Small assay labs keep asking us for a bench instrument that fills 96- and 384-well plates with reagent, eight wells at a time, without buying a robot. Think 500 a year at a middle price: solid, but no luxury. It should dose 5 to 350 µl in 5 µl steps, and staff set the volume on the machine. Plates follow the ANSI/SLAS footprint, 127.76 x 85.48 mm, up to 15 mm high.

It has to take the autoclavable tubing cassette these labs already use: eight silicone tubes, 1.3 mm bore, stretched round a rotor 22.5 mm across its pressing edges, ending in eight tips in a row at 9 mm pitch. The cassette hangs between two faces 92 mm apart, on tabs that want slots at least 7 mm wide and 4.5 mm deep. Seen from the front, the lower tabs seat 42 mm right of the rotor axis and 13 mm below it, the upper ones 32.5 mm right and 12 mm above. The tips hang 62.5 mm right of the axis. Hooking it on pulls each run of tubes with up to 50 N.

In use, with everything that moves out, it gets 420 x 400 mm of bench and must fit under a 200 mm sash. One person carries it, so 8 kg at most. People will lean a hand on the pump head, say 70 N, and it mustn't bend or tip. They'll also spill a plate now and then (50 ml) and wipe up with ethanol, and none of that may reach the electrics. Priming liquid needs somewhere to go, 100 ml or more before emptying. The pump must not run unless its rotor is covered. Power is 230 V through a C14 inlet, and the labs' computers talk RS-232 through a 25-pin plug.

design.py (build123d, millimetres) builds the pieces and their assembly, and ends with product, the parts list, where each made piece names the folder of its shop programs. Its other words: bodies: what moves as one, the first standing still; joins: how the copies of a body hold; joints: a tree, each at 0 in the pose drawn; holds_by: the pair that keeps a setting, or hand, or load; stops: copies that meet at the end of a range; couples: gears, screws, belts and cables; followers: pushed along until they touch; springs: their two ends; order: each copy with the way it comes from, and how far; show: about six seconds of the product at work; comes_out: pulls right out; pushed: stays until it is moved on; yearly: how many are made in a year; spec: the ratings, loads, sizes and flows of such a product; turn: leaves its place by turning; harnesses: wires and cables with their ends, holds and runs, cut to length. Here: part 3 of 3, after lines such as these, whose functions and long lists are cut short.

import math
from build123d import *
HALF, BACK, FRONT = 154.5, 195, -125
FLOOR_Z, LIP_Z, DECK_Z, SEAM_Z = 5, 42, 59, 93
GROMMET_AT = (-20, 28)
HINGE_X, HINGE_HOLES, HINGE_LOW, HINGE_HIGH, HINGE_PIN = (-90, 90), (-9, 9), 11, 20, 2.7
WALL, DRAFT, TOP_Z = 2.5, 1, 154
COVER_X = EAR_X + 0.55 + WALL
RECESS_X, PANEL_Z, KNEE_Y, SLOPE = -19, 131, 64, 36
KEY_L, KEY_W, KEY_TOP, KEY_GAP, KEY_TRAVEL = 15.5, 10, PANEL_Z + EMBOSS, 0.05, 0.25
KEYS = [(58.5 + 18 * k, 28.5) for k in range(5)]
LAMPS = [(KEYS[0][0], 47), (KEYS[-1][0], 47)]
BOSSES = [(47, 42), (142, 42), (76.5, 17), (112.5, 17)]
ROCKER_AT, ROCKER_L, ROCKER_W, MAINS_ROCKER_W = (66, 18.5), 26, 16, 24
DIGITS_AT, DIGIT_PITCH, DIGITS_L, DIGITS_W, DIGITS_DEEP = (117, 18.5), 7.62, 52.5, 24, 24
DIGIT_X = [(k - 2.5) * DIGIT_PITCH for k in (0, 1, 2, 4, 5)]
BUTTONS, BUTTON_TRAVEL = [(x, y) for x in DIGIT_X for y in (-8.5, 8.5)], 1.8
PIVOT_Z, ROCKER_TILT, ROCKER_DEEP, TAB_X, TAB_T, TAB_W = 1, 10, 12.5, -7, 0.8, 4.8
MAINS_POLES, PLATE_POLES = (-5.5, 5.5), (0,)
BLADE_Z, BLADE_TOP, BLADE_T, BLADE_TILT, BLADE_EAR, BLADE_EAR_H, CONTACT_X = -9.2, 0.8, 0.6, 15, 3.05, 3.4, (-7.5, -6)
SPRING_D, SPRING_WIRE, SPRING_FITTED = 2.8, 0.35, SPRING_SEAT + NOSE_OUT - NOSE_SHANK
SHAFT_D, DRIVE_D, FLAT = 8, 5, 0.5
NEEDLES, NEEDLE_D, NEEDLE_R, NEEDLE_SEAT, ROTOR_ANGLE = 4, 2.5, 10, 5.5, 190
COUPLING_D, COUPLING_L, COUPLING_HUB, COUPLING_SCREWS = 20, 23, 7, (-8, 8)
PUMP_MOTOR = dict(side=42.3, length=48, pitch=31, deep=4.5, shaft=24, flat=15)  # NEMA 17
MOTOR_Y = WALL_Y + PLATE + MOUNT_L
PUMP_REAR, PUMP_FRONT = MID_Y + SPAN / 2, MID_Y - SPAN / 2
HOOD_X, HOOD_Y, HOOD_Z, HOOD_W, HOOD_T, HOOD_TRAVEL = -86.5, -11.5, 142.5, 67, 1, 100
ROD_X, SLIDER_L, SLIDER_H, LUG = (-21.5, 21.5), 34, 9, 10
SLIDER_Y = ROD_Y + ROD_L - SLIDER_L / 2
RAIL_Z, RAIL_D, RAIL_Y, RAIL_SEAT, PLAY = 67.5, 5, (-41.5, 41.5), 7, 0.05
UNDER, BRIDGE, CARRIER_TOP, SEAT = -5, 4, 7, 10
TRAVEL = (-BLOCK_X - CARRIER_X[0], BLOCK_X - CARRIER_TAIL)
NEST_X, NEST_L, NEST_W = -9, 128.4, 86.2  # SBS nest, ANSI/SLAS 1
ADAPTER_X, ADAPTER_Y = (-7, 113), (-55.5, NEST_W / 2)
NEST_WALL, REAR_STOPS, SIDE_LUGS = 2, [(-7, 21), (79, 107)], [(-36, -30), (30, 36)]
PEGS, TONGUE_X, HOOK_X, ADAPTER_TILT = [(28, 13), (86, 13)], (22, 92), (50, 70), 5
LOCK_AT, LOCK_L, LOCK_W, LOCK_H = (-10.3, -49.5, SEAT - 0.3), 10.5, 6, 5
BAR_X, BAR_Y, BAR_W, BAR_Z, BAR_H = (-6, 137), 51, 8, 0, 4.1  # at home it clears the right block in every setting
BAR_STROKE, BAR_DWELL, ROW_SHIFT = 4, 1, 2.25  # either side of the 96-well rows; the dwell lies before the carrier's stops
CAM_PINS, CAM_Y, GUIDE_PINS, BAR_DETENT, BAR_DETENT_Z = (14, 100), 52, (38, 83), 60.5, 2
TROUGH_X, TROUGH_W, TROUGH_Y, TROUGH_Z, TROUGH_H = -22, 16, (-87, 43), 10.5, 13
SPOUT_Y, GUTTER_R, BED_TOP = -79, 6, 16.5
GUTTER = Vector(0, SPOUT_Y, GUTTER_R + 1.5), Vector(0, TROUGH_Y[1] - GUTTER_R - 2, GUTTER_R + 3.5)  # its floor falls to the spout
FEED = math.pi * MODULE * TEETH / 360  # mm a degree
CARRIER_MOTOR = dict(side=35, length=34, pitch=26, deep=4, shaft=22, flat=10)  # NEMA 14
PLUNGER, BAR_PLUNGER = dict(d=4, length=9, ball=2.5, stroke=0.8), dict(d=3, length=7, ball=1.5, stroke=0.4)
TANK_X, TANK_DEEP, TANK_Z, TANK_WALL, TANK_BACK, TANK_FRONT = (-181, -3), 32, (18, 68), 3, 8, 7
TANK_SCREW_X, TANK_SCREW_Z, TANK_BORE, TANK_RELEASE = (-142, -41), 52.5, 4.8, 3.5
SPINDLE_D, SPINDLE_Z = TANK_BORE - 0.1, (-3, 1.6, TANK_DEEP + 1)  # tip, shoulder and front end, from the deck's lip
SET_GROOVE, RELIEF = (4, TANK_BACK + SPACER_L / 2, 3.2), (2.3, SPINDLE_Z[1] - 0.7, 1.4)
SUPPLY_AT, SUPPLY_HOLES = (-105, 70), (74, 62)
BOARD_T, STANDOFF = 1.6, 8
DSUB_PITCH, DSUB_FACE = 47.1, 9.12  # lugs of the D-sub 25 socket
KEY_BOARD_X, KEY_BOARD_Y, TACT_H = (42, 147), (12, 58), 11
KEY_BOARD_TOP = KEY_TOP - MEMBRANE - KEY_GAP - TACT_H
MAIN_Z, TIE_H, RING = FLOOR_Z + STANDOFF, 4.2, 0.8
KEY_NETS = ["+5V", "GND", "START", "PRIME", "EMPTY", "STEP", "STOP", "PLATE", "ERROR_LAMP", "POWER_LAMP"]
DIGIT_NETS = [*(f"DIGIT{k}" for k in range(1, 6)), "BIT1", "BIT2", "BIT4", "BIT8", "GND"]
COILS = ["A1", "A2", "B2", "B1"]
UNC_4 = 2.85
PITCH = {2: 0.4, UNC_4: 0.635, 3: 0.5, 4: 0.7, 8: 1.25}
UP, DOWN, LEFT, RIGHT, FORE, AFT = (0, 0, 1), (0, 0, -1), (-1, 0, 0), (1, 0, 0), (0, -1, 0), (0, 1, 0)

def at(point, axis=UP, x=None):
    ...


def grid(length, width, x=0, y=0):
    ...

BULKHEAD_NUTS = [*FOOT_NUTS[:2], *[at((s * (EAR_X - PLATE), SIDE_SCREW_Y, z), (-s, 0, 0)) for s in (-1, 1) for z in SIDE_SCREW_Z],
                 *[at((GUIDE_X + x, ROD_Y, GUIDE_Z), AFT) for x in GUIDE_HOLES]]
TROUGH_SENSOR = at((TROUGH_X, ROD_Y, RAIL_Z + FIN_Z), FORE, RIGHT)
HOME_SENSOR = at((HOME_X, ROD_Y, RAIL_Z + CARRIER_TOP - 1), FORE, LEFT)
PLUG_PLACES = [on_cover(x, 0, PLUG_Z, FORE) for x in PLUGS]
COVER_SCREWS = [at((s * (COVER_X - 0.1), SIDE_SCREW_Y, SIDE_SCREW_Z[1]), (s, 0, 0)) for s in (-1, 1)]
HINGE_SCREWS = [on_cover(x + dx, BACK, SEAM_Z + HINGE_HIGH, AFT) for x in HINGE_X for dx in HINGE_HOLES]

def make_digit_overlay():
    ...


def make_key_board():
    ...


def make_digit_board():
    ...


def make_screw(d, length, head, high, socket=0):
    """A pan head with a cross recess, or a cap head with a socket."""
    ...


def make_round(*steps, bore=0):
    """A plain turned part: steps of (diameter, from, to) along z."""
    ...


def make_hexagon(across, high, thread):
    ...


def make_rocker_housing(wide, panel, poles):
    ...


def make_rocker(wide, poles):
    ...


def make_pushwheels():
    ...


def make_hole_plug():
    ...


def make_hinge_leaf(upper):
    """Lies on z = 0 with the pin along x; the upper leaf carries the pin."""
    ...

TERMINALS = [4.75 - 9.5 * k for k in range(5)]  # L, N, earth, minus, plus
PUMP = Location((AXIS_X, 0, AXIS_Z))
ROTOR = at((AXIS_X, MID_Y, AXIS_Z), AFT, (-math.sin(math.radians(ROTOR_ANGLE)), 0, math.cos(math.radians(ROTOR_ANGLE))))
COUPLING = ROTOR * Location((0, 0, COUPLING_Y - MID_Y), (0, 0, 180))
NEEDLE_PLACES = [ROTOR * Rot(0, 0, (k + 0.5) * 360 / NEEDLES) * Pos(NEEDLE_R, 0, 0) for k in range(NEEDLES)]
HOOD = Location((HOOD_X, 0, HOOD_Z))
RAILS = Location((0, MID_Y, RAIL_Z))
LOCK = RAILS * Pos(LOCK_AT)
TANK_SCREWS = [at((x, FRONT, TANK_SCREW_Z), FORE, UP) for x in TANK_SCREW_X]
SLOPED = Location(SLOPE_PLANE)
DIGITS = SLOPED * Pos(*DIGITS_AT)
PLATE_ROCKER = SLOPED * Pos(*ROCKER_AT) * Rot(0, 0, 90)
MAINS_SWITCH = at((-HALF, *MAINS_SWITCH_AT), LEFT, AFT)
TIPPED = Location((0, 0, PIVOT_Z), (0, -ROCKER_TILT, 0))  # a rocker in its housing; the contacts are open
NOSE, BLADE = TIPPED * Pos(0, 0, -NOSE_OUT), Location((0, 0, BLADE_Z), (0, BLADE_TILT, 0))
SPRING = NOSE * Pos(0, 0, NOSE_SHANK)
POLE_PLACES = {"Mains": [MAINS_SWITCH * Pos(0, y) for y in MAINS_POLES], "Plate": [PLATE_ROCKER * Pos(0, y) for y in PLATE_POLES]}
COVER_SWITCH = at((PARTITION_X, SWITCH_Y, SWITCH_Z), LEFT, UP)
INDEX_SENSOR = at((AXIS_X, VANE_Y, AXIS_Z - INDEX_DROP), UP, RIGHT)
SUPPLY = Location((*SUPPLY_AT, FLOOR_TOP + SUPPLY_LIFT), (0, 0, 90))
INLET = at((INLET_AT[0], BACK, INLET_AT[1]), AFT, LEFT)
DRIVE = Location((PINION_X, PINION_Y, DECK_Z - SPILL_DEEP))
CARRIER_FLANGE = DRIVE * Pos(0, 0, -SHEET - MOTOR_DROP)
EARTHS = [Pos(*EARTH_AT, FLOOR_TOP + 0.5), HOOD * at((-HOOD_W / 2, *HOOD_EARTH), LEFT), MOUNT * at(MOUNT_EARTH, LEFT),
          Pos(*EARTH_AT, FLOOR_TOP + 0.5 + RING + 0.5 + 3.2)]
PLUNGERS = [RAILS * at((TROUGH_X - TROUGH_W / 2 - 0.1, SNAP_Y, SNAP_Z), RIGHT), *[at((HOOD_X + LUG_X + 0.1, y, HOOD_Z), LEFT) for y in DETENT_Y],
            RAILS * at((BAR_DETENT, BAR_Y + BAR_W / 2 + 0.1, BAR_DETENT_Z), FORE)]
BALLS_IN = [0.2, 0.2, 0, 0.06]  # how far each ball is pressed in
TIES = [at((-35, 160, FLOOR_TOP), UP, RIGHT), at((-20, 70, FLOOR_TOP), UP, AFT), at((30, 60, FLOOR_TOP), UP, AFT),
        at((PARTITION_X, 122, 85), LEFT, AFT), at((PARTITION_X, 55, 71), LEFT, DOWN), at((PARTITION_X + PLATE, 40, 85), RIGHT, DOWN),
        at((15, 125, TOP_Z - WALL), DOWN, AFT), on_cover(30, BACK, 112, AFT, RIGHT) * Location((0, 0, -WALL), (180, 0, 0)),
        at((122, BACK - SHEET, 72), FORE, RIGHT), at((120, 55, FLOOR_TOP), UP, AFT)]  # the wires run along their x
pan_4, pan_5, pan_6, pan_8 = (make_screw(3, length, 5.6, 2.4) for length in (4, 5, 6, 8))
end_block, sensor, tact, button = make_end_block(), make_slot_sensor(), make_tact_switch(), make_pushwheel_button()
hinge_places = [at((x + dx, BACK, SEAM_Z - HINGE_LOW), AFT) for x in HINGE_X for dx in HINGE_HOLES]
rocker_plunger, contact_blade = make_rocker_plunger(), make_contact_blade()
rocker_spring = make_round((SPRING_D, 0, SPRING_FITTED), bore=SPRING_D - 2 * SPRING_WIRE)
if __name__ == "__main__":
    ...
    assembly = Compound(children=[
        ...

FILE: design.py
        SLOPED * make_digit_overlay(),  # Digit overlay-1
        *[place * make_hole_plug() for place in PLUG_PLACES],  # Hole plug
        *[Pos(x, y, PANEL_Z) * make_round((2.8, -WALL - 0.05, 0.3), (5, KEY_BOARD_TOP + 1.8 - PANEL_Z, -WALL - 0.05)) for x, y in LAMPS],  # Light pipe
        PLATE_ROCKER * make_rocker_housing(ROCKER_W, WALL, PLATE_POLES),  # Plate switch-1
        PLATE_ROCKER * TIPPED * make_rocker(ROCKER_W, PLATE_POLES),  # Plate rocker-1
        *[pole * SPRING * rocker_spring for pole in POLE_PLACES["Plate"]],  # Plate rocker spring
        *[pole * NOSE * rocker_plunger for pole in POLE_PLACES["Plate"]],  # Plate rocker plunger
        *[pole * BLADE * contact_blade for pole in POLE_PLACES["Plate"]],  # Plate contact blade
        DIGITS * make_pushwheels(),  # Pushwheel switch-1
        *[DIGITS * Pos(x, y) * button for x, y in BUTTONS],  # Digit button
        DIGITS * Location((0, 0, -DIGITS_DEEP), (180, 0, 0)) * make_digit_board(),  # Digit board-1
        Pos(0, 0, KEY_BOARD_TOP - BOARD_T) * make_key_board(),  # Key board-1
        *[Pos(x, y, KEY_BOARD_TOP) * tact for x, y in KEYS],  # Key switch
        *[Pos(x, y, KEY_BOARD_TOP) * make_round((3.5, 1.5, TACT_H)) for x, y in KEYS],  # Key switch button
        *[at((x, y, KEY_BOARD_TOP - BOARD_T), DOWN) * make_screw(2.9, 9.5, 5.5, 2.4) for x, y in BOSSES],  # Key board screw
        *[at((x, BACK, SEAM_Z), AFT, LEFT) * make_hinge_leaf(False) for x in HINGE_X],  # Hinge
        *[at((x, BACK, SEAM_Z), AFT, LEFT) * Rot(-DRAFT, 0, 0) * make_hinge_leaf(True) for x in HINGE_X],  # Hinge leaf
        *[place * Pos(0, 0, 1.5) * pan_8 for place in HINGE_SCREWS],  # Hinge screw
        *[place * Pos(0, 0, 1.5) * pan_5 for place in hinge_places],  # Base hinge screw
        *[place * Pos(0, 0, -WALL - 2.4) * make_hexagon(5.5, 2.4, 3) for place in HINGE_SCREWS],  # Hinge nut
        *[place * pan_6 for place in COVER_SCREWS],  # Cover screw
    ])


# ---------------------------------------------------------------- product

def copies(name, last, first=1):
    return [f"{name}-{k}" for k in range(first, last + 1)]


def point(place, x=0, y=0, z=0):
    return [round(v, 3) for v in (place * Pos(x, y, z)).position]


def way(place, x=0, y=0, z=1):
    return [round(v, 4) for v in (place * Pos(x, y, z)).position - place.position]


def put(names, towards=UP, travel=20):
    return {"put": [names] if isinstance(names, str) else names, "from": list(towards), "travel": travel}


def thread(d, start, end, male=False):
    return {"male": male, "d": d, "pitch": PITCH[d], "from": list(start), "to": list(end)}


def made(material, finish, *names):
    return {name: {"folder": name.lower().replace(" ", "_"), "material": material, "finish": finish} for name in names}


def unit(bought, material, finish, grams, **more):
    return {"bought": bought, "material": material, "finish": finish, "grams": grams, **more}


def motor_threads(motor):
    return [thread(3, (x, y, 0), (x, y, -motor["deep"])) for x, y in grid(motor["pitch"], motor["pitch"])]


def slide(name, on, place, axis, travel, **more):
    return {"name": name, "type": "slide", "on": on, "moves": name, "at": place, "axis": list(axis), "range": list(travel), **more}


def hinge(name, on, place, axis, **more):
    return {"name": name, "type": "hinge", "on": on, "moves": name, "at": place, "axis": list(axis), **more}


def act(name, joint, travel, grip, place, by, curve):
    return {"act": name, "joint": joint, "from": travel[0], "to": travel[1], "grip": grip, "at": place, "hold": "Base-1",
            "by": by, "curve": curve, "source": "worked"}


def plug(board, ref):
    return {"board": board + " board-1", "ref": ref}


def tags(copy, by, place, out, *spots):
    """Single wire ends on a unit, numbered from 1; spots and out in the unit's own frame."""
    middle = [sum(axis) / len(spots) for axis in zip(*spots)]
    return {"on": copy, "by": by, "at": point(place, *middle), "out": way(place, *out),
            "pins": {str(k): point(place, *spot) for k, spot in enumerate(spots, 1)}}


def leads(copy, place, spot, out, row):
    return {"on": copy, "by": "lead", "at": point(place, *spot), "out": way(place, *out), "row": way(place, *row)}


def tie(k, d):
    return {"tie": f"Tie mount-{k}", "at": point(TIES[k - 1], z=TIE_H + d / 2 + 0.2), "along": way(TIES[k - 1], 1, 0, 0)}

def wires(start, end, size, nets, colours, amps):
    return [[net, f"{start}.{k}", f"{end}.{k}", f"{size} {colour}", amps] for k, (net, colour) in enumerate(zip(nets, colours), 1)]


def harness(name, after, start, end, via, *cores, cover=None, **holds):
    """One run from end to end."""
    run = ["a", *via, "b"]
    return {"name": name, "after": after, "ends": {"a": start, "b": end}, "holds": holds,
            "runs": [{"via": run, "cover": cover} if cover else run], "wires": wires("a", "b", *cores)}


def terminals(*numbers):
    return tags("Power supply-1", "fork M3.5", SUPPLY, RIGHT, *[(41, TERMINALS[k], 17) for k in numbers])


def mains_tabs(x):
    return tags("Mains switch-1", "spade 4.8", MAINS_SWITCH, DOWN, (x, -5.5, -14), (x, 5.5, -14))


def earth_ring(copy, place, out):
    return {"on": copy, "by": "ring M4", "at": point(place), "out": list(out), "row": way(place)}


MAINS, EARTH = ("0.75 mm2", ["L", "N"], ["brown", "blue"], 0.5), ("0.75 mm2", ["PE"], ["green-yellow"], 0)
COIL_COLOURS, SENSOR_COLOURS = ["black", "green", "blue", "red"], ["brown", "blue", "black"]
RAINBOW = ["brown", "red", "orange", "yellow", "green", "blue", "violet", "grey", "white", "black"]
HARNESSES = [
    harness("Mains in", "Mains switch-1", tags("Mains inlet-1", "spade 6.3", INLET, DOWN, (-7, 3, -25.5), (7, 3, -25.5)), mains_tabs(TAB_X),
            [70, [-112, 138, 62], [-112, 146, 80]], *MAINS, cover="sleeve"),
    harness("Mains out", "Mains switch-1", mains_tabs(0), terminals(0, 1), [120, [-98, 162, 78], [-88, 160, 55], [-100, 145, 36]], *MAINS, cover="sleeve"),
    harness("Earth", "Lock washer-5", tags("Mains inlet-1", "spade 6.3", INLET, DOWN, (0, 7, -25.5)), earth_ring("Earth stud-1", EARTHS[0], LEFT),
            [95, [-105, 146, 58], [-98, 160, 30]], *EARTH),
    harness("Supply earth", "Earth nut-1", earth_ring("Earth stud-1", EARTHS[3], FORE), terminals(2), [52], *EARTH),
    harness("Rotor cover earth", "@hood", earth_ring("Motor mount-1", EARTHS[2], AFT), earth_ring("Earth stud-2", EARTHS[1], AFT),
            [165, [-120, 140, 102], [-122, 160, 118]], "0.75 mm2", ["PE"], ["green-yellow flex"], 0),
    harness("24 V", "@controller", terminals(4, 3), plug("Main", "J1"), [74, [-68, 150, 26], "tie", 68, [-12, 166, 42]],
            "AWG20", ["VIN", "GND"], ["red", "black"], 1, tie=tie(1, 3.6)),
    harness("Pump motor", "@pump drive", leads("Pump motor-1", PUMP, (0, MOTOR_Y + 42, -PUMP_MOTOR["side"] / 2), DOWN, RIGHT), plug("Main", "J2"),
            [60, "tie", 115, [-40, 152, 80]], "AWG24", ["PUMP_" + coil for coil in COILS], COIL_COLOURS, 1.3, cover="twisted", tie=tie(4, 3.4)),
    harness("Carrier motor", "@deck", leads("Carrier motor-1", CARRIER_FLANGE, (0, CARRIER_MOTOR["side"] / 2, -28), AFT, RIGHT), plug("Main", "J3"),
            [138, [GROMMET_AT[0], -6, GROMMET_AT[1]], [GROMMET_AT[0], 14, GROMMET_AT[1]], "tie", 82, [-10, 112, 38]],
            "AWG26", ["CARRIER_" + coil for coil in COILS], COIL_COLOURS, 0.8, cover="twisted", tie=tie(2, 2.4)),
    {"name": "Sensors", "after": "@pump drive",
     "ends": {"trough": leads("Slot sensor-1", TROUGH_SENSOR, (8, 0, -3), DOWN, AFT), "index": leads("Slot sensor-2", INDEX_SENSOR, (8, 0, -3), DOWN, AFT),
              "cover": tags("Cover switch-1", "solder", COVER_SWITCH, DOWN, (0.8, -7.5, 1.6), (-8, -7.5, 1.6)),
              **{ref: plug("Main", ref) for ref in ("J4", "J5", "J6")}},
     "holds": {"left": tie(5, 2), "upper": tie(6, 2.6), "lower": tie(3, 3.3)},
     "runs": [["trough", 60, [-28, 28, 100], "upper"], ["cover", 65, "upper"], ["upper", 120, [0, 35, 30], "lower"],
              ["index", 54, [-60, 45, 84], "left", 120, [-40, 52, 48], "lower"], *[["lower", 60, ref] for ref in ("J4", "J5", "J6")]],
     "wires": [*wires("trough", "J4", "AWG26", ["+5V", "GND", "TROUGH"], SENSOR_COLOURS, 0.02),
               *wires("index", "J5", "AWG26", ["+5V", "GND", "INDEX"], SENSOR_COLOURS, 0.02),
               *wires("cover", "J6", "AWG26", ["COVER", "GND"], ["white", "blue"], 0.01)]},
    harness("Home sensor", "Home sensor screw-1", leads("Slot sensor-3", HOME_SENSOR, (8, 0, -3), DOWN, AFT), plug("Main", "J11"),
            [92, "tie", 75], "AWG26", ["+5V", "GND", "HOME"], SENSOR_COLOURS, 0.02, tie=tie(10, 2)),
    harness("Plate switch", "@keys", tags("Plate switch-1", "solder", PLATE_ROCKER, DOWN, (0, 0, -19), (TAB_X, 0, -19)), plug("Key", "J2"),
            [75], "AWG26", ["PLATE", "GND"], ["white", "blue"], 0.01),
    {"name": "Panel", "after": "@cover",
     "ends": {"keys": plug("Key", "J1"), "digits": plug("Digit", "J1"), "J7": plug("Main", "J7"), "J8": plug("Main", "J8")},
     "holds": {"top": tie(7, 5.6), "lid": tie(8, 6.4), "wall": tie(9, 6.4), "fork": {"at": [136, 150, 66], "along": [-0.36, -0.8, -0.48]}},
     "runs": [["keys", 150, [80, 58, 94], [26, 86, 122], "top"], ["digits", 140, [80, 108, 108], [32, 98, 128], "top"],
              {"via": ["top", 88, [9, 166, 130], "lid", 130, [76, 168, 96], "wall", 60, [143, 175, 71], "fork"], "cover": "braid"},
              ["fork", 95, "J7"], ["fork", 50, "J8"]],
     "wires": wires("keys", "J7", "AWG26", KEY_NETS, RAINBOW, 0.02) + wires("digits", "J8", "AWG26", DIGIT_NETS, RAINBOW, 0.01)},
]

PUMP_STEPPER = "stepper motor NEMA 17, 42 x 48, D shaft 5, 0.55 N m, 1.5 A, with leads"
CARRIER_STEPPER = "stepper motor NEMA 14, 35 x 34, D shaft 5, 0.18 N m, 0.8 A, with leads"
PLUNGER_M4 = "ball plunger M4 x 9, slot, stainless, 4 to 9 N, with locking patch"
PLUNGER_M3 = "ball plunger M3 x 7, slot, stainless, 1.5 to 3 N, with locking patch"
MICROSWITCH = "snap-action lever switch 20 x 10, 30 V 1 A, solder tags"
ROCKER_SPRING = f"plunger on a compression spring, wire {SPRING_WIRE}, free length 8.5, 8 active coils, 1.3 N/mm"
MAINS_ROCKER = f"rocker switch 26 x 24, snap-in, 2-pole, 250 V 6 A, 5 N; each {ROCKER_SPRING}"
SIGNAL_ROCKER = f"rocker switch 26 x 16, snap-in, 1-pole, gold contacts 30 V 0.4 A, 3 N; {ROCKER_SPRING}"
PUSHWHEELS = "pushwheel switches, BCD, 7.62 x 24, bank of five with blank and end caps"
TACT = "tactile push switch 6 x 6, 11 high, 1.6 N, gull-wing legs"
HINGE = "flap hinge 30 x 47, stainless, black"
BLACK_AL, STEEL = "#15161c anodised aluminium", "stainless steel"
BALLS = {"trough ball": ("Plunger ball-1", "carrier", PLUNGER, "Priming trough-1"), "rear hood ball": ("Plunger ball-2", "frame", PLUNGER, "Slider-1"),
         "front hood ball": ("Plunger ball-3", "frame", PLUNGER, "Slider-1"), "bar ball": ("Bar plunger ball-1", "carrier", BAR_PLUNGER, "Shift bar-1")}
NEEDLE_JOINTS, SCREW_JOINTS = [f"needle {k + 1}" for k in range(NEEDLES)], ["left cover screw", "right cover screw"]
UNSCREWED, COVER_OPEN = 360 * 6 / PITCH[3], 180 + DRAFT  # for service the cover folds back on its hinges
KEY_JOINTS = ["start key", "prime key", "empty key", "step key", "stop key"]  # the membrane dishes with each; it is drawn at rest
TANK_JOINTS, UNDONE = ["left tank screw", "right tank screw"], 360 * TANK_RELEASE / PITCH[3]  # the tank then comes away with both in it
TANK_GRIPS = copies("Tank spacer", 2)
ADAPTER_HEEL = point(RAILS, sum(HOOK_X) / 2, ADAPTER_Y[1] + NEST_WALL, CARRIER_TOP - 1)
DISCS = ["End disc-1", "Middle disc-1", "End disc-2"]
DISC_BUSHES = {disc: copies("Needle bush", NEEDLES * (k + 1), NEEDLES * k + 1) for k, disc in enumerate(DISCS)}
BUTTON_JOINTS = [f"digit {k + 1} {side}" for k in range(len(DIGIT_X)) for side in ("up", "down")]
NORMAL = way(SLOPED)
POLES = [dict(place=place, rocker=rocker, housing=housing, slide=f"{rocker} plunger {k}", hinge=f"{rocker} contact {k}",
              stem=f"{name} rocker-1", spring=f"{name} rocker spring-{k}", plunger=f"{name} rocker plunger-{k}", blade=f"{name} contact blade-{k}")
         for name, rocker, housing in (("Mains", "mains", "frame"), ("Plate", "plate type", "cover")) for k, place in enumerate(POLE_PLACES[name], 1)]


def inside(rocker):
    return [pole[part] for pole in POLES if pole["rocker"] == rocker for part in ("spring", "plunger", "blade")]


def click(rocker):
    return [cause for pole in POLES if pole["rocker"] == rocker for cause in (pole["spring"], [pole["plunger"], pole["blade"]])]


product = {
    "name": "Microplate reagent dispenser",
    "yearly": 500,
    "pieces": {
        **made("steel DC01", "#141518 paint", "Base", "Deck", "Bulkhead", "Rotor cover"),
        **made("steel DC01", "zinc steel", "Partition", "Drip shield"),
        **made("PC-ABS V0", "#dcd7b8 plastic", "Cover"),
        **made("PET", "#e8e8e6 plastic", "Key overlay", "Digit overlay"),
        **made("aluminium 6061-T6", BLACK_AL, "Rear plate", "Front plate", "Beam", "Handle", "End block", "Carrier",
               "Plate adapter", "Side stop", "Front stop", "Adapter lock"),
        **made("aluminium 6061-T6", "aluminium", "Index vane", "Motor mount"),
        **made("acetal (POM)", "black plastic", "End disc", "Middle disc", "Slider", "Row slide", "Pinion", "Pinion boss", "Guide block"),
        **made("PP", "black plastic", "Priming trough", "Tank"),
        **made("stainless steel 303", STEEL, "Rotor shaft", "Guide rod", "Rack"),
        **made("stainless steel 303", "blackened steel", "Shift bar"),
        **made("stainless steel 316", STEEL, "Rail", "Needle", "Tank spacer"),
        "Tank screw": {"folder": "tank_screw", "material": "stainless steel 316", "finish": STEEL,
                       "threads": [thread(3, (0, 0, SPINDLE_Z[0]), (0, 0, SPINDLE_Z[1] - RELIEF[2]), True)]},
        **made("FR4", "green", "Main board", "Key board", "Digit board"),
        **{name: {"bought": size, "finish": STEEL} for size, names in {
            "ISO7045 M3x4": ["Handle screw"], "ISO7045 M3x14": ["Supply screw"], "ISO7045 M3x5": ["Stop screw", "Base hinge screw", "Home sensor screw"],
            "ISO7045 M3x6": ["Frame screw", "Partition screw", "Shield screw", "Index screw", "Rod screw", "Board screw", "Cover screw"],
            "ISO7045 M3x8": ["Block screw", "Slider screw", "Sensor screw", "Hinge screw"], "ISO7045 M3x8 with locking patch": ["Motor screw"],
            "ISO7045 M3x10 with locking patch": ["Lock screw"], "ISO7045 M2x10": ["Switch screw"], "TAPPING 2.9x9.5": ["Key board screw"],
            "ISO4762 M4x35": ["Pump screw"], "ISO4762 M4x10": ["Mount screw", "Earth screw"],
            "ISO10642 M3x14 with a sealing ring under the head and locking patch": ["Boss screw"],
            "ISO4026 M3x3 with locking patch": ["Grip screw"], "ISO4026 M3x5 with locking patch": ["Rail screw"],
            "ISO2338 3x8": ["Beam dowel"], "ISO2338 3x6": ["Block dowel"],
            "ISO4026 M3x4 with locking patch": ["Set screw"], "ISO4026 M3x6 with locking patch": ["Pinion screw"],
            "ISO4026 M3x10 with locking patch": ["Disc screw"], "ISO7089 M3": ["Supply washer"], "ISO4035 M4": ["Plunger nut"],
            "ISO4032 M3": ["Hinge nut", "Sensor nut"], "ISO4032 M4": ["Earth nut"], "STUD M4x12": ["Earth stud"],
            "CLINCH M3": ["Clinch nut"], "STANDOFF M3x8": ["Standoff"],
            "BEARING 696 with 2RS seals and stainless rings": ["Bearing outer ring", "Bearing inner ring"]}.items() for name in names},
        "Beam screw": {"bought": "ISO4762 M4x16", "finish": "blackened steel"},
        "Guide block screw": {"bought": "ISO4762 M3x10", "finish": "blackened steel"},
        "Tank seal": {"bought": "ORING 3x1", "material": "rubber EPDM", "finish": "black rubber"},
        "Boss seal": {"bought": "ORING 44x1.5", "material": "rubber EPDM", "finish": "black rubber"},
        "Shoulder screw": unit("shoulder screw 4 x 12, M3, stainless, with locking patch", "stainless steel 303", "blackened steel", 2,
                               threads=[thread(3, (0, 0, -1), (0, 0, -5), True)]),
        "Motor spacer": unit("aluminium round spacer M3 x 6, plain, outside 6", "aluminium", "aluminium", 0.3),
        "Supply spacer": unit("aluminium round spacer M3 x 10, plain, outside 6", "aluminium", "aluminium", 0.5),
        "Foot": unit("FOOT 15x5", "rubber", "black rubber", 1.1),
        "Coupling": unit("Oldham coupling 20 x 23, bores 5, 1.2 N m, for set screws M3", "aluminium", "aluminium", 15,
                         threads=[thread(3, (COUPLING_D / 2, 0, z), (DRIVE_D / 2, 0, z)) for z in COUPLING_SCREWS]),
        "Needle bush": unit("dry sleeve bearing 2.5 x 4.5 x 5, PTFE-filled polymer", "PEEK", "black plastic", 0.08),
        "Shaft seal": unit("rotary shaft seal 5 x 10 x 2, single lip, FKM", "rubber FKM", "black rubber", 0.3),
        "Deck seal": unit("self-adhesive closed-cell EPDM foam strip 10 x 3, cut to length", "foam", "black rubber", 1.4),
        "Drain coupling": unit("hose coupling with shut-off valve, M8, PP, with EPDM seals", "PP", "white plastic", 3,
                               threads=[thread(8, (0, 0, -TANK_BACK), (0, 0, 0), True)]),
        "Jack post": unit("D-sub jack post 4-40 UNC", "brass", "nickel", 0.7,
                          threads=[thread(UNC_4, (0, 0, -5.5), (0, 0, 0), True), thread(UNC_4, (0, 0, 4.7), (0, 0, 0.7))]),
        "Wave washer": unit("wave spring washer 3.2 x 6 x 0.1, free height 0.9, 20 N at 0.6", "stainless steel 301", STEEL, 0.02),
        "Bonding washer": unit("toothed lock washer DIN 6798 A, M3", "spring steel", "zinc steel", 0.07),
        "Lock washer": unit("toothed lock washer DIN 6798 A, M4", "spring steel", "zinc steel", 0.15),
        "Serial socket": unit("D-sub 25 socket, right-angle, for boards", "pbt", "black plastic", 12,
                              threads=[thread(UNC_4, *[(s * DSUB_PITCH / 2, DSUB_FACE + y, 6.3) for y in (0.4, -4.6)]) for s in (-1, 1)]),
        "Tie mount": unit("self-adhesive cable tie mount 19 x 19", "pa66", "white plastic", 0.8),
        "Grommet": unit("rubber grommet for a 20 mm hole, bore 15, 2 mm panel", "rubber", "black rubber", 1.5),
        "Bush": unit("wrapped composite bush 5 x 7 x 5", "mild steel strip with sintered bronze and PTFE lining", "tin-plated steel", 0.7),  # sold oversize, drawn as pressed
        "Plunger": unit(PLUNGER_M4, "stainless steel 303", STEEL, 0.67, threads=[thread(4, (0, 0, -PLUNGER["length"]), (0, 0, 0), True)]),
        "Plunger ball": unit(PLUNGER_M4, "hardened steel", STEEL, 0.064),
        "Bar plunger": unit(PLUNGER_M3, "stainless steel 303", STEEL, 0.29, threads=[thread(3, (0, 0, -BAR_PLUNGER["length"]), (0, 0, 0), True)]),
        "Bar plunger ball": unit(PLUNGER_M3, "hardened steel", STEEL, 0.014),
        "Pump motor": unit(PUMP_STEPPER, "laminated steel", "black paint", 360, threads=motor_threads(PUMP_MOTOR)),
        "Pump motor shaft": unit(PUMP_STEPPER, "stainless steel 303", STEEL, 10),
        "Carrier motor": unit(CARRIER_STEPPER, "laminated steel", "black paint", 170, threads=motor_threads(CARRIER_MOTOR)),
        "Carrier motor shaft": unit(CARRIER_STEPPER, "stainless steel 303", STEEL, 7),
        "Slot sensor": unit("slotted optical sensor 5 V 0.1 W, 4 mm gap, one lug, three leads", "PC", "black plastic", 2),
        "Cover switch": unit(MICROSWITCH, "pbt", "black plastic", 1.6),
        "Cover switch lever": unit(MICROSWITCH, "stainless steel 301", STEEL, 0.17),
        "Mains inlet": unit("IEC appliance inlet C14, 10 A, with fuse, snap-in, 1.5 mm panel; fuse 5 x 20, T2A", "pa6", "black plastic", 17),
        "Mains switch": unit(MAINS_ROCKER, "pa66", "black plastic", 6),
        "Mains rocker": unit(MAINS_ROCKER, "pa66", "black plastic", 2),
        "Plate switch": unit(SIGNAL_ROCKER, "pa66", "black plastic", 4),
        "Plate rocker": unit(SIGNAL_ROCKER, "pa66", "black plastic", 1),
        **{f"{switch} {part}": unit(bought, *kind) for switch, bought in (("Mains", MAINS_ROCKER), ("Plate", SIGNAL_ROCKER)) for part, kind in {
            "rocker spring": ("spring steel", "steel", 0.06), "rocker plunger": ("acetal (POM)", "white plastic", 0.04),
            "contact blade": ("brass", "brass", 0.32)}.items()},
        "Power supply": unit("enclosed power supply 24 V 50 W, 2.2 A, 99 x 82 x 30", "aluminium", "aluminium", 230,
                             threads=[thread(3, (x, y, 0), (x, y, 2)) for x, y in grid(*SUPPLY_HOLES)]),
        "Pushwheel switch": unit(PUSHWHEELS, "PC", "#26272b plastic", 24),
        "Digit button": unit(PUSHWHEELS, "acetal (POM)", "black plastic", 0.1),
        "Key switch": unit(TACT, "pa6", "black plastic", 0.25),
        "Key switch button": unit(TACT, "pom", "black plastic", 0.1),
        "Light pipe": unit("light pipe 2.8, shouldered, 9 long", "PC", "#9a9c9a plastic", 0.1),
        "Hole plug": unit("hole plug 10 mm, domed head 13.5", "pa66", "white plastic", 0.5),
        "Hinge": unit(HINGE, "stainless steel 304", "black paint", 7),
        "Hinge leaf": unit(HINGE, "stainless steel 304", "black paint", 10),
    },
    "bodies": {
        "frame": ["Base-1"],
        "rotor": ["Rotor shaft-1", "Middle disc-1", "Coupling-1", "Pump motor shaft-1", *copies("End disc", 2),
                  *copies("Disc screw", 3), *copies("Set screw", 4, 2), *copies("Bearing inner ring", 2), "Index vane-1", *copies("Needle bush", 3 * NEEDLES)],
        "pinion": ["Pinion-1", "Carrier motor shaft-1", "Pinion screw-1"],
        "carrier": ["Carrier-1", "Rack-1", "Set screw-1", "Side stop-1", *copies("Stop screw", 4, 3), *copies("Bush", 4),
                    *copies("Shoulder screw", 2), "Plunger-1", "Bar plunger-1", "Wave washer-1", "Lock screw-1"],
        "lock": ["Adapter lock-1"],
        "shift": ["Shift bar-1"],
        "rows": ["Row slide-1"],
        "adapter": ["Plate adapter-1", *copies("Front stop", 2), *copies("Stop screw", 2)],  # front and side stops slide once their screws are slack
        "trough": ["Priming trough-1"],
        **{name: [f"Tank screw-{k}", f"Tank spacer-{k}", f"Grip screw-{k}", *copies("Tank seal", 2 * k, 2 * k - 1)] for k, name in enumerate(TANK_JOINTS, 1)},
        "hood": ["Rotor cover-1", "Handle-1", "Slider-1", "Earth stud-2", "Lock washer-2", "Earth nut-2", *copies("Handle screw", 2), *copies("Slider screw", 2)],
        "cover": ["Cover-1", "Key overlay-1", "Digit overlay-1", "Plate switch-1", "Pushwheel switch-1", "Digit board-1", "Key board-1",
                  *copies("Hole plug", 2), *copies("Light pipe", 2), *copies("Key switch", 5), *copies("Key board screw", 4), *copies("Tie mount", 8, 7),
                  *copies("Hinge leaf", 2), *copies("Hinge screw", 4), *copies("Hinge nut", 4)],
        "interlock": ["Cover switch lever-1"],
        "mains": ["Mains rocker-1", *copies("Mains rocker spring", 2)],
        "plate type": ["Plate rocker-1", "Plate rocker spring-1"],
        **{pole["slide"]: [pole["plunger"]] for pole in POLES},
        **{pole["hinge"]: [pole["blade"]] for pole in POLES},
        **{name: [ball] for name, (ball, *_) in BALLS.items()},
        **{name: [f"Needle-{k}"] for k, name in enumerate(NEEDLE_JOINTS, 1)},
        **{name: [f"Cover screw-{k}"] for k, name in enumerate(SCREW_JOINTS, 1)},
        **{name: [f"Key switch button-{k}"] for k, name in enumerate(KEY_JOINTS, 1)},
        **{name: [f"Digit button-{k}"] for k, name in enumerate(BUTTON_JOINTS, 1)},
    },
    "joins": [
        # Nuts, studs and standoffs are clinched: the sheet flows into their grooves
        *[[part, "Base-1", "press"] for part in [*copies("Clinch nut", 6), *copies("Standoff", 4), "Earth stud-1"]],
        *[[nut, "Deck-1", "press"] for nut in copies("Clinch nut", 8, 7)],
        *[[nut, "Bulkhead-1", "press"] for nut in copies("Clinch nut", 16, 9)],
        *[[nut, "Partition-1", "press"] for nut in copies("Clinch nut", 19, 17)],
        *[[nut, "Drip shield-1", "press"] for nut in copies("Clinch nut", 21, 20)],
        ["Earth stud-2", "Rotor cover-1", "press"],
        *[[dowel, "Beam-1", "press"] for dowel in copies("Beam dowel", 4)],
        *[[f"Block dowel-{k}", f"End block-{k}", "press"] for k in (1, 2)],
        *[[bush, disc, "press"] for disc, bushes in DISC_BUSHES.items() for bush in bushes],
        ["Shaft seal-1", "Pinion boss-1", "press"], ["Deck seal-1", "Bulkhead-1", "glue"],
        *[[part, "Base-1", "glue"] for part in [*copies("Foot", 4), *copies("Tie mount", 3), *copies("Tie mount", 10, 9)]],
        *[[mount, "Partition-1", "glue"] for mount in copies("Tie mount", 6, 4)],
        *[[part, "Base-1", "snap"] for part in ("Mains inlet-1", "Mains switch-1")],
        ["Grommet-1", "Bulkhead-1", "snap"],
        *[[bush, "Carrier-1", "press"] for bush in copies("Bush", 4)],
        *[[ring, "Rotor shaft-1", "press"] for ring in copies("Bearing inner ring", 2)],
        *[[part, "Cover-1", "glue"] for part in ("Key overlay-1", "Digit overlay-1", *copies("Tie mount", 8, 7))],
        *[[part, "Cover-1", "snap"] for part in ("Plate switch-1", "Pushwheel switch-1", *copies("Hole plug", 2))],
        *[[pipe, "Cover-1", "glue"] for pipe in copies("Light pipe", 2)],
        ["Digit board-1", "Pushwheel switch-1", "solder"], ["Serial socket-1", "Main board-1", "solder"],
        *[[switch, "Key board-1", "solder"] for switch in copies("Key switch", 5)],
    ],
    "joints": [
        hinge("rotor", "frame", point(ROTOR), FORE),
        *[hinge(name, "rotor", point(place), FORE) for name, place in zip(NEEDLE_JOINTS, NEEDLE_PLACES)],
        hinge("pinion", "frame", point(DRIVE), UP, range=[x / FEED for x in TRAVEL]),
        slide("carrier", "frame", point(RAILS, 60, RAIL_Y[1]), RIGHT, TRAVEL),
        slide("shift", "carrier", point(RAILS, BAR_DETENT, BAR_Y, BAR_DETENT_Z), RIGHT, (-BAR_STROKE - BAR_DWELL, BAR_STROKE + BAR_DWELL),
              holds_by=["Bar plunger ball-1", "Shift bar-1"]),
        slide("rows", "carrier", point(RAILS, GUIDE_PINS[0], BAR_Y, SEAT), AFT, (-ROW_SHIFT, ROW_SHIFT)),
        hinge("lock", "carrier", point(LOCK), DOWN, range=[0, 90], holds_by=["Wave washer-1", "Adapter lock-1"]),
        # Once unlocked, the adapter tilts off its pegs and is taken away to the front
        hinge("adapter", "rows", ADAPTER_HEEL, LEFT, range=[0, ADAPTER_TILT], after={"lock": 90}, holds_by="hand"),
        *[{"name": name, "type": "screw", "on": "frame", "moves": name, "at": point(place), "axis": way(place), "pitch": PITCH[3],
           "range": [0, UNDONE], "comes_out": True, "holds_by": [grip, "Tank-1"]} for name, place, grip in zip(TANK_JOINTS, TANK_SCREWS, TANK_GRIPS)],
        # The trough comes out only at home, where the tank is notched
        slide("trough", "carrier", point(RAILS, TROUGH_X, 0, TROUGH_Z), FORE, (0, 100), comes_out=True, holds_by=["Plunger ball-1", "Priming trough-1"]),
        # The rear ball holds the rotor cover in, the front ball holds it out
        slide("hood", "frame", point(HOOD, ROD_X[0], SLIDER_Y), FORE, (0, HOOD_TRAVEL), holds_by=["Plunger ball-2", "Slider-1"]),
        *[{"name": name, "type": "screw", "on": "frame", "moves": name, "at": point(place), "axis": way(place), "pitch": PITCH[3],
           "range": [0, UNSCREWED], "comes_out": True} for name, place in zip(SCREW_JOINTS, COVER_SCREWS)],
        hinge("cover", "frame", [0, BACK + HINGE_PIN, SEAM_Z], LEFT, range=[0, COVER_OPEN], after=dict.fromkeys(SCREW_JOINTS, UNSCREWED)),
        hinge("interlock", "frame", point(COVER_SWITCH, -8.6, 7.6, 3.2), way(COVER_SWITCH, z=-1), range=[0, 10.5]),
        hinge("mains", "frame", point(MAINS_SWITCH, z=PIVOT_Z), way(MAINS_SWITCH, 0, 1, 0), range=[0, 2 * ROCKER_TILT],
              holds_by=["Mains rocker plunger-1", "Mains contact blade-1"]),
        hinge("plate type", "cover", point(PLATE_ROCKER, z=PIVOT_Z), way(PLATE_ROCKER, 0, 1, 0), range=[0, 2 * ROCKER_TILT],
              holds_by=["Plate rocker plunger-1", "Plate contact blade-1"]),
        *[slide(pole["slide"], pole["rocker"], point(pole["place"] * NOSE), way(pole["place"] * NOSE), (0, 0.5)) for pole in POLES],
        *[hinge(pole["hinge"], pole["housing"], point(pole["place"] * BLADE), way(pole["place"], *FORE), range=[0, 2 * BLADE_TILT]) for pole in POLES],
        *[slide(name, on, point(place), way(place, z=-1), (-z, size["stroke"] - z)) for (name, (_, on, size, _)), place, z in zip(BALLS.items(), PLUNGERS, BALLS_IN)],
        *[slide(name, "cover", [x, y, KEY_TOP], DOWN, (0, KEY_TRAVEL)) for name, (x, y) in zip(KEY_JOINTS, KEYS)],
        *[slide(name, "cover", point(DIGITS, x, y), way(DIGITS, z=-1), (0, BUTTON_TRAVEL)) for name, (x, y) in zip(BUTTON_JOINTS, BUTTONS)],
    ],
    "stops": [
        *[{"joint": "lock", "at": angle, "between": ["Adapter lock-1", "Carrier-1"]} for angle in (0, 90)],
        *[{"joint": name, "at": 0, "between": [grip, "Tank-1"]} for name, grip in zip(TANK_JOINTS, TANK_GRIPS)],
        {"joint": "carrier", "at": TRAVEL[0], "between": ["Carrier-1", "End block-1"]},
        {"joint": "carrier", "at": TRAVEL[1], "between": ["Carrier-1", "End block-2"]},
        {"joint": "hood", "at": 0, "between": ["Slider-1", "Partition-1"]},
        {"joint": "hood", "at": HOOD_TRAVEL, "between": ["Slider-1", "Bulkhead-1"]},
        {"joint": "trough", "at": 0, "between": ["Priming trough-1", "Carrier-1"]},
        {"joint": "cover", "at": 0, "between": ["Cover-1", "Base-1"]},
        {"joint": "cover", "at": COVER_OPEN, "between": ["Hinge leaf-1", "Base hinge screw-1"]},
    ],
    "couples": [{"follows": "carrier", "drive": "pinion", "ratio": FEED, "between": ["Rack-1", "Pinion-1"]}],
    "followers": [
        {"joint": "shift", "between": ["Shift bar-1", "End block-1", "End block-2"], "pushed": True},
        {"joint": "rows", "between": ["Row slide-1", "Shift bar-1"], "pushed": True},
        {"joint": "interlock", "between": ["Cover switch lever-1", "Slider-1"], "toward": -1},
        *[{"joint": name, "between": [ball, other], "toward": -1} for name, (ball, _, _, other) in BALLS.items()],
        *[{"joint": pole["hinge"], "between": [pole["blade"], pole["stem"]], "pushed": True} for pole in POLES],
        *[{"joint": pole["slide"], "between": [pole["plunger"], pole["blade"]], "toward": -1} for pole in POLES],
    ],
    "springs": [{"copy": pole["spring"], "from": [pole["slide"], point(pole["place"] * SPRING)],
                 "to": [pole["rocker"], point(pole["place"] * SPRING, z=SPRING_FITTED)]} for pole in POLES],
    "order": [
        put("Base-1"),
        put(copies("Clinch nut", 2), DOWN, 5), put([*copies("Clinch nut", 6, 3), "Tie mount-9"], FORE, 5),
        put([*copies("Standoff", 4), "Earth stud-1", *copies("Foot", 4)], DOWN), put([*copies("Tie mount", 3), "Tie mount-10"]),
        put(copies("Supply spacer", 4)), put("Power supply-1", UP, 100), put(copies("Supply washer", 4), DOWN), put(copies("Supply screw", 4), DOWN),
        put("Mains inlet-1", AFT, 40), put(["Mains switch-1", "Mains rocker-1", *inside("mains")], LEFT, 30),
        put("Lock washer-5"), put("Lock washer-1"), put("Earth nut-1"), put("Lock washer-4"), put("Earth nut-3"),
        {"group": "controller", "steps": [put("Main board-1"), put("Serial socket-1")]},
        {"put": ["@controller"], "path": [[0, -10, 0], [0, 0, 100]]}, put(copies("Jack post", 2), AFT), put(copies("Board screw", 4)),
        {"group": "inner frame", "steps": [
            put("Partition-1"), put("Clinch nut-17", UP, 5), put(copies("Clinch nut", 19, 18), AFT, 5), put(copies("Tie mount", 5, 4), LEFT), put("Tie mount-6", RIGHT),
            put(["Cover switch-1", "Cover switch lever-1"], LEFT), put(copies("Switch screw", 2), LEFT),
            {"group": "bulkhead", "steps": [put("Bulkhead-1"), *[put(f"Clinch nut-{k}", way(place), 5) for k, place in enumerate(BULKHEAD_NUTS, 9)]]},
            put("@bulkhead", FORE, 40), put(copies("Partition screw", 2), FORE, 10), put("Grommet-1", FORE),
            put("Slot sensor-1", AFT), put("Sensor screw-1", FORE), put("Sensor nut-1", AFT),
            {"group": "shield", "steps": [put("Drip shield-1"), put(copies("Clinch nut", 21, 20), AFT, 5)]},
            put("@shield", AFT, 140), put(copies("Shield screw", 2), FORE, 10),
            put("Guide block-1", FORE), put(copies("Guide block screw", 2), FORE)]},
        put("@inner frame", UP, 100), put(copies("Bonding washer", 3), DOWN), put(copies("Frame screw", 3), DOWN),
        put("Frame screw-4", LEFT), put("Frame screw-5", RIGHT), put("Deck seal-1", UP, 7),
        {"group": "deck", "steps": [
            put("Deck-1"), put(copies("Clinch nut", 8, 7), AFT, 3), put("Boss seal-1"), put("Pinion boss-1"),
            put(copies("Motor spacer", 4), DOWN), put(["Carrier motor-1", "Carrier motor shaft-1"], DOWN, 30),
            put(copies("Boss screw", 4)), put("Shaft seal-1"), put("Pinion-1"), put("Pinion screw-1", RIGHT)]},
        {"put": ["@deck"], "path": [[0, 0, 7], [0, -15, 0], [0, 0, 60]]},
        {"group": "carrier", "steps": [
            put("Carrier-1"), put(copies("Bush", 2), LEFT, 45), put(copies("Bush", 4, 3), RIGHT, 30), put("Rack-1", LEFT, 170), put("Set screw-1"),
            put("Shift bar-1"), put("Row slide-1"), put(copies("Shoulder screw", 2)), put(["Bar plunger-1", "Bar plunger ball-1"], AFT, 10),
            put("Side stop-1"), put(copies("Stop screw", 4, 3)),
            put(copies("Rail", 2), LEFT, 300), put("End block-1", LEFT), put("End block-2", RIGHT),
            put(copies("Rail screw", 2) + copies("Block dowel", 2), DOWN)]},
        put("@carrier", UP, 40), put(copies("Block screw", 2)), put("Slot sensor-3", AFT), put("Home sensor screw-1", AFT),
        {"group": "pump", "steps": [put("Beam-1"), put(copies("Beam dowel", 2), AFT), put(copies("Beam dowel", 4, 3), FORE),
                                    put("Rear plate-1", AFT), put(copies("Beam screw", 2), AFT, 35)]},
        put("@pump", FORE, 30),
        {"group": "pump drive", "steps": [
            put("Motor mount-1"), put(["Pump motor-1", "Pump motor shaft-1"], AFT, 30), put(copies("Motor screw", 4), FORE, 50),
            put("Index vane-1", FORE, 40), put("Coupling-1", FORE, 40), put(copies("Set screw", 4, 3), way(COUPLING, 1, 0, 0)),
            put("Slot sensor-2", DOWN), put("Index screw-1", DOWN)]},
        {"put": ["@pump drive"], "path": [[-10, 0, 0], [0, 0, 70]]}, put(copies("Pump screw", 2), FORE, 40), put(copies("Mount screw", 2), RIGHT),
        {"group": "rotor", "steps": [
            *[{"group": disc, "steps": [put(disc), put(DISC_BUSHES[disc], side)]} for disc, side in zip(DISCS, (FORE, FORE, AFT))],
            put("Rotor shaft-1"), put("@Middle disc-1", FORE, 60), put("@End disc-1", AFT, 60), put(copies("Needle", NEEDLES), FORE, 80),
            put("@End disc-2", FORE, 25), put(copies("Disc screw", 3), way(ROTOR, 1, 0, 0)),
            put(["Bearing outer ring-1", "Bearing inner ring-1"], AFT, 50), put(["Bearing outer ring-2", "Bearing inner ring-2"], FORE)]},
        put("@rotor", FORE, 60), put("Set screw-2", way(COUPLING, 1, 0, 0)),
        put("Front plate-1", FORE), put(copies("Beam screw", 4, 3), FORE),
        {"group": "slider", "steps": [put("Slider-1"), put(copies("Guide rod", 2), FORE, 40)]},
        put("@slider"), put(copies("Rod screw", 2), FORE, 10), put(copies("Rod screw", 4, 3), AFT, 10),
        *[put([f"Plunger-{k}", f"Plunger ball-{k}"], RIGHT, 10) for k in (2, 3)], put(copies("Plunger nut", 2), RIGHT, 10),
        {"group": "hood", "steps": [put("Rotor cover-1"), put("Earth stud-2", RIGHT), put("Handle-1", FORE), put(copies("Handle screw", 2), AFT, 10)]},
        put("@hood", UP, 30), put(copies("Slider screw", 2)), put(copies("Lock washer", 3, 2), LEFT), put(["Earth nut-2", "Earth screw-1"], LEFT),
        {"group": "cover", "steps": [
            put("Cover-1"), put("Tie mount-7", DOWN), put("Tie mount-8", FORE), put("Key overlay-1"), put("Digit overlay-1", NORMAL),
            put(copies("Light pipe", 2), DOWN), put(copies("Hole plug", 2), way(PLUG_PLACES[0])),
            put(["Plate switch-1", "Plate rocker-1", *inside("plate type")], NORMAL, 30), put(["Pushwheel switch-1", *copies("Digit button", 10)], NORMAL, 30),
            put("Digit board-1", way(DIGITS, z=-1), 10),
            {"group": "keys", "steps": [put("Key board-1"), put(copies("Key switch", 5) + copies("Key switch button", 5))]},
            put("@keys", DOWN, 40), put(copies("Key board screw", 4), DOWN),
            put(copies("Hinge", 2) + copies("Hinge leaf", 2), AFT), put(copies("Hinge screw", 4), way(HINGE_SCREWS[0])),
            put(copies("Hinge nut", 4), way(HINGE_SCREWS[0], z=-1), 8)]},
        put("@cover", UP, 80), put(copies("Base hinge screw", 4), AFT),
        put("Cover screw-1", way(COVER_SCREWS[0])), put("Cover screw-2", way(COVER_SCREWS[1])),
        {"group": "tank", "steps": [put("Tank-1"), put("Drain coupling-1", AFT), put(copies("Tank spacer", 2), UP, 25), *[step for k in (1, 2) for step in (
            {"group": f"tank screw {k}", "steps": [put(f"Tank screw-{k}"), put(f"Tank seal-{2 * k - 1}", AFT), put(f"Tank seal-{2 * k}", FORE)]},
            put(f"@tank screw {k}", FORE, 40))], put(copies("Grip screw", 2))]},
        put("@tank", FORE, 6),
        {"group": "adapter", "steps": [put("Plate adapter-1"), put(copies("Front stop", 2)), put(copies("Stop screw", 2))]},
        {"put": ["@adapter"], "turn": {"at": ADAPTER_HEEL, "axis": list(LEFT), "angle": ADAPTER_TILT}, "path": [[0, -2.6, 0], [0, 0, 30]]},
        put("Adapter lock-1"), put("Wave washer-1"), put("Lock screw-1"),

        put("Priming trough-1", FORE, 160), put(["Plunger-1", "Plunger ball-1"], LEFT, 12),
    ],
    "harnesses": HARNESSES,
    "show": [
        {"move": {"hood": HOOD_TRAVEL}, "seconds": 1},
        {"move": {"start key": KEY_TRAVEL, "rotor": 180}, "light": True, "seconds": 0.5},
        *[step for k in range(3) for step in ({"move": {"pinion": (TROUGH_X - NEST_X - 14.38 - 9 * k) / FEED, "start key": 0}, "seconds": 0.3},
                                              {"move": {"rotor": 360 + 180 * k}, "seconds": 0.3})],
        {"move": {"pinion": (TRAVEL[0] + BAR_DWELL) / FEED, "rotor": 2340}, "seconds": 2, "steady": True},
        {"move": {"pinion": 0}, "seconds": 1},
    ],
    "spec": {
        "size": [COVER_X - TANK_X[0], BACK + 6 - FRONT + TANK_DEEP + 2, TOP_Z], "grams": 6400, "volts": 230, "watts": 50,
        "mates": [["Plate adapter-1", "SBS nest"]],
        # These meet waste only; the reagent runs in the cassette, which is sold apart and not drawn
        "wetted": ["Priming trough-1", "Tank-1", "Drain coupling-1", *copies("Tank spacer", 2), *copies("Tank screw", 2), *copies("Tank seal", 4)],
        "meets": ["water", "ethanol"], "range_c": [10, 40],
        "flows": [{"of": "water", "bar": 0, "in": point(RAILS, TROUGH_X, GUTTER[1].Y, TROUGH_Z + GUTTER[1].Z),
                   "out": point(RAILS, TROUGH_X, SPOUT_Y, TROUGH_Z - 11), "bore": 4}],
        "work": [{"drive": "pinion", "by": "motor", "out": "carrier", "travel": TRAVEL[1] - TRAVEL[0], "newtons": 6, "rated": 180}],
        "loads": [{"on": "Rotor shaft-1", "newtons": 100, "way": list(RIGHT), "at": point(ROTOR)},  # both strands of a cassette that is pulled with 50 N
                  {"on": "Front plate-1", "newtons": 70, "way": list(DOWN), "at": point(PUMP, 10, PUMP_FRONT - 5, 20)},  # a hand that leans on the pump
                  {"joint": "rotor", "newton_metres": 0.25}],
        "acts": [
            act("switch on", "mains", (0, 20), "Mains rocker-1", point(MAINS_SWITCH, 7, 0, 5), click("mains"),
                [[0, 0], [0.5, 5], [6, 4.3], [14, -1.2], [19.5, -1.9], [20, 5]]),
            act("push the priming trough in", "trough", (100, 0), "Priming trough-1", point(RAILS, TROUGH_X, TROUGH_Y[0], TROUGH_Z + 6),
                [["Plunger ball-1", "Priming trough-1"], "the bought plunger's spring"], [[100, 0.1], [7, 0.1], [6, 5], [3, 3.5], [1, 3.5], [0.5, -4], [0, 5]]),
            {"act": "stretch the cassette round the rotor", "mate": "tubing cassette", "hold": "Base-1", "by": ["its eight silicone tubes and two limiting wires"],
             "curve": [[0, 0], [20, 25], [23, 50], [25, 25]], "source": "worked"},
            act("pull the rotor cover out", "hood", (0, HOOD_TRAVEL), "Handle-1", point(HOOD, 0, HOOD_Y - 3.5, 8),
                [["Plunger ball-2", "Slider-1"], ["Plunger ball-3", "Slider-1"], "the bought plungers' springs"],
                [[0, 0], [0.2, 10], [1.2, 3.5], [5, 0.5], [95, 0.5], [97, 6], [99, 4], [99.5, -4], [100, 6]]),
            act("open the adapter's lock", "lock", (0, 90), "Adapter lock-1", point(LOCK, LOCK_L, 0, LOCK_H / 2),
                [["Wave washer-1", "Adapter lock-1"]], [[0, 2.5], [5, 2], [90, 2]]),
            act("lift the plate adapter", "adapter", (0, ADAPTER_TILT), "Plate adapter-1", point(RAILS, 53, ADAPTER_Y[0], SEAT - 3),
                [["Plate adapter-1", "Row slide-1"]], [[0, 0.6], [ADAPTER_TILT, 0.6]]),
            {"act": "plate in nest", "mate": "SBS plate", "hold": "Plate adapter-1", "by": ["its weight"], "curve": [[0, 1], [15, 1]], "source": "worked"},
            act("choose the plate type", "plate type", (0, 20), "Plate rocker-1", point(PLATE_ROCKER, 7, 0, 5), click("plate type"),
                [[0, 0], [0.5, 2.5], [6, 2.2], [14, -0.6], [19.5, -1], [20, 2.5]]),
            act("set a digit", BUTTON_JOINTS[0], (0, BUTTON_TRAVEL), "Digit button-1", point(DIGITS, *BUTTONS[0], 4.9), ["the bought switch's pawl and spring"],
                [[0, 0.8], [1, 3], [1.3, 1.5], [BUTTON_TRAVEL, 3]]),
            act("key press", KEY_JOINTS[0], (0, KEY_TRAVEL), "Key switch button-1", [*KEYS[0], KEY_BOARD_TOP + TACT_H],
                ["the membrane that it is pressed through, and the bought switch's snap dome"], [[0, 0.4], [0.15, 2.7], [0.22, 2.3], [KEY_TRAVEL, 3.5]]),
            act("undo a thumb screw of the tank", TANK_JOINTS[0], (0, UNDONE), "Tank spacer-1", point(TANK_SCREWS[0], z=SET_GROOVE[1]),
                [["Tank spacer-1", "Tank-1"], ["Tank seal-1", "Tank-1"], ["Tank seal-2", "Tank-1"]], [[0, 80], [30, 10], [UNDONE, 10]]),
        ],
    },
}
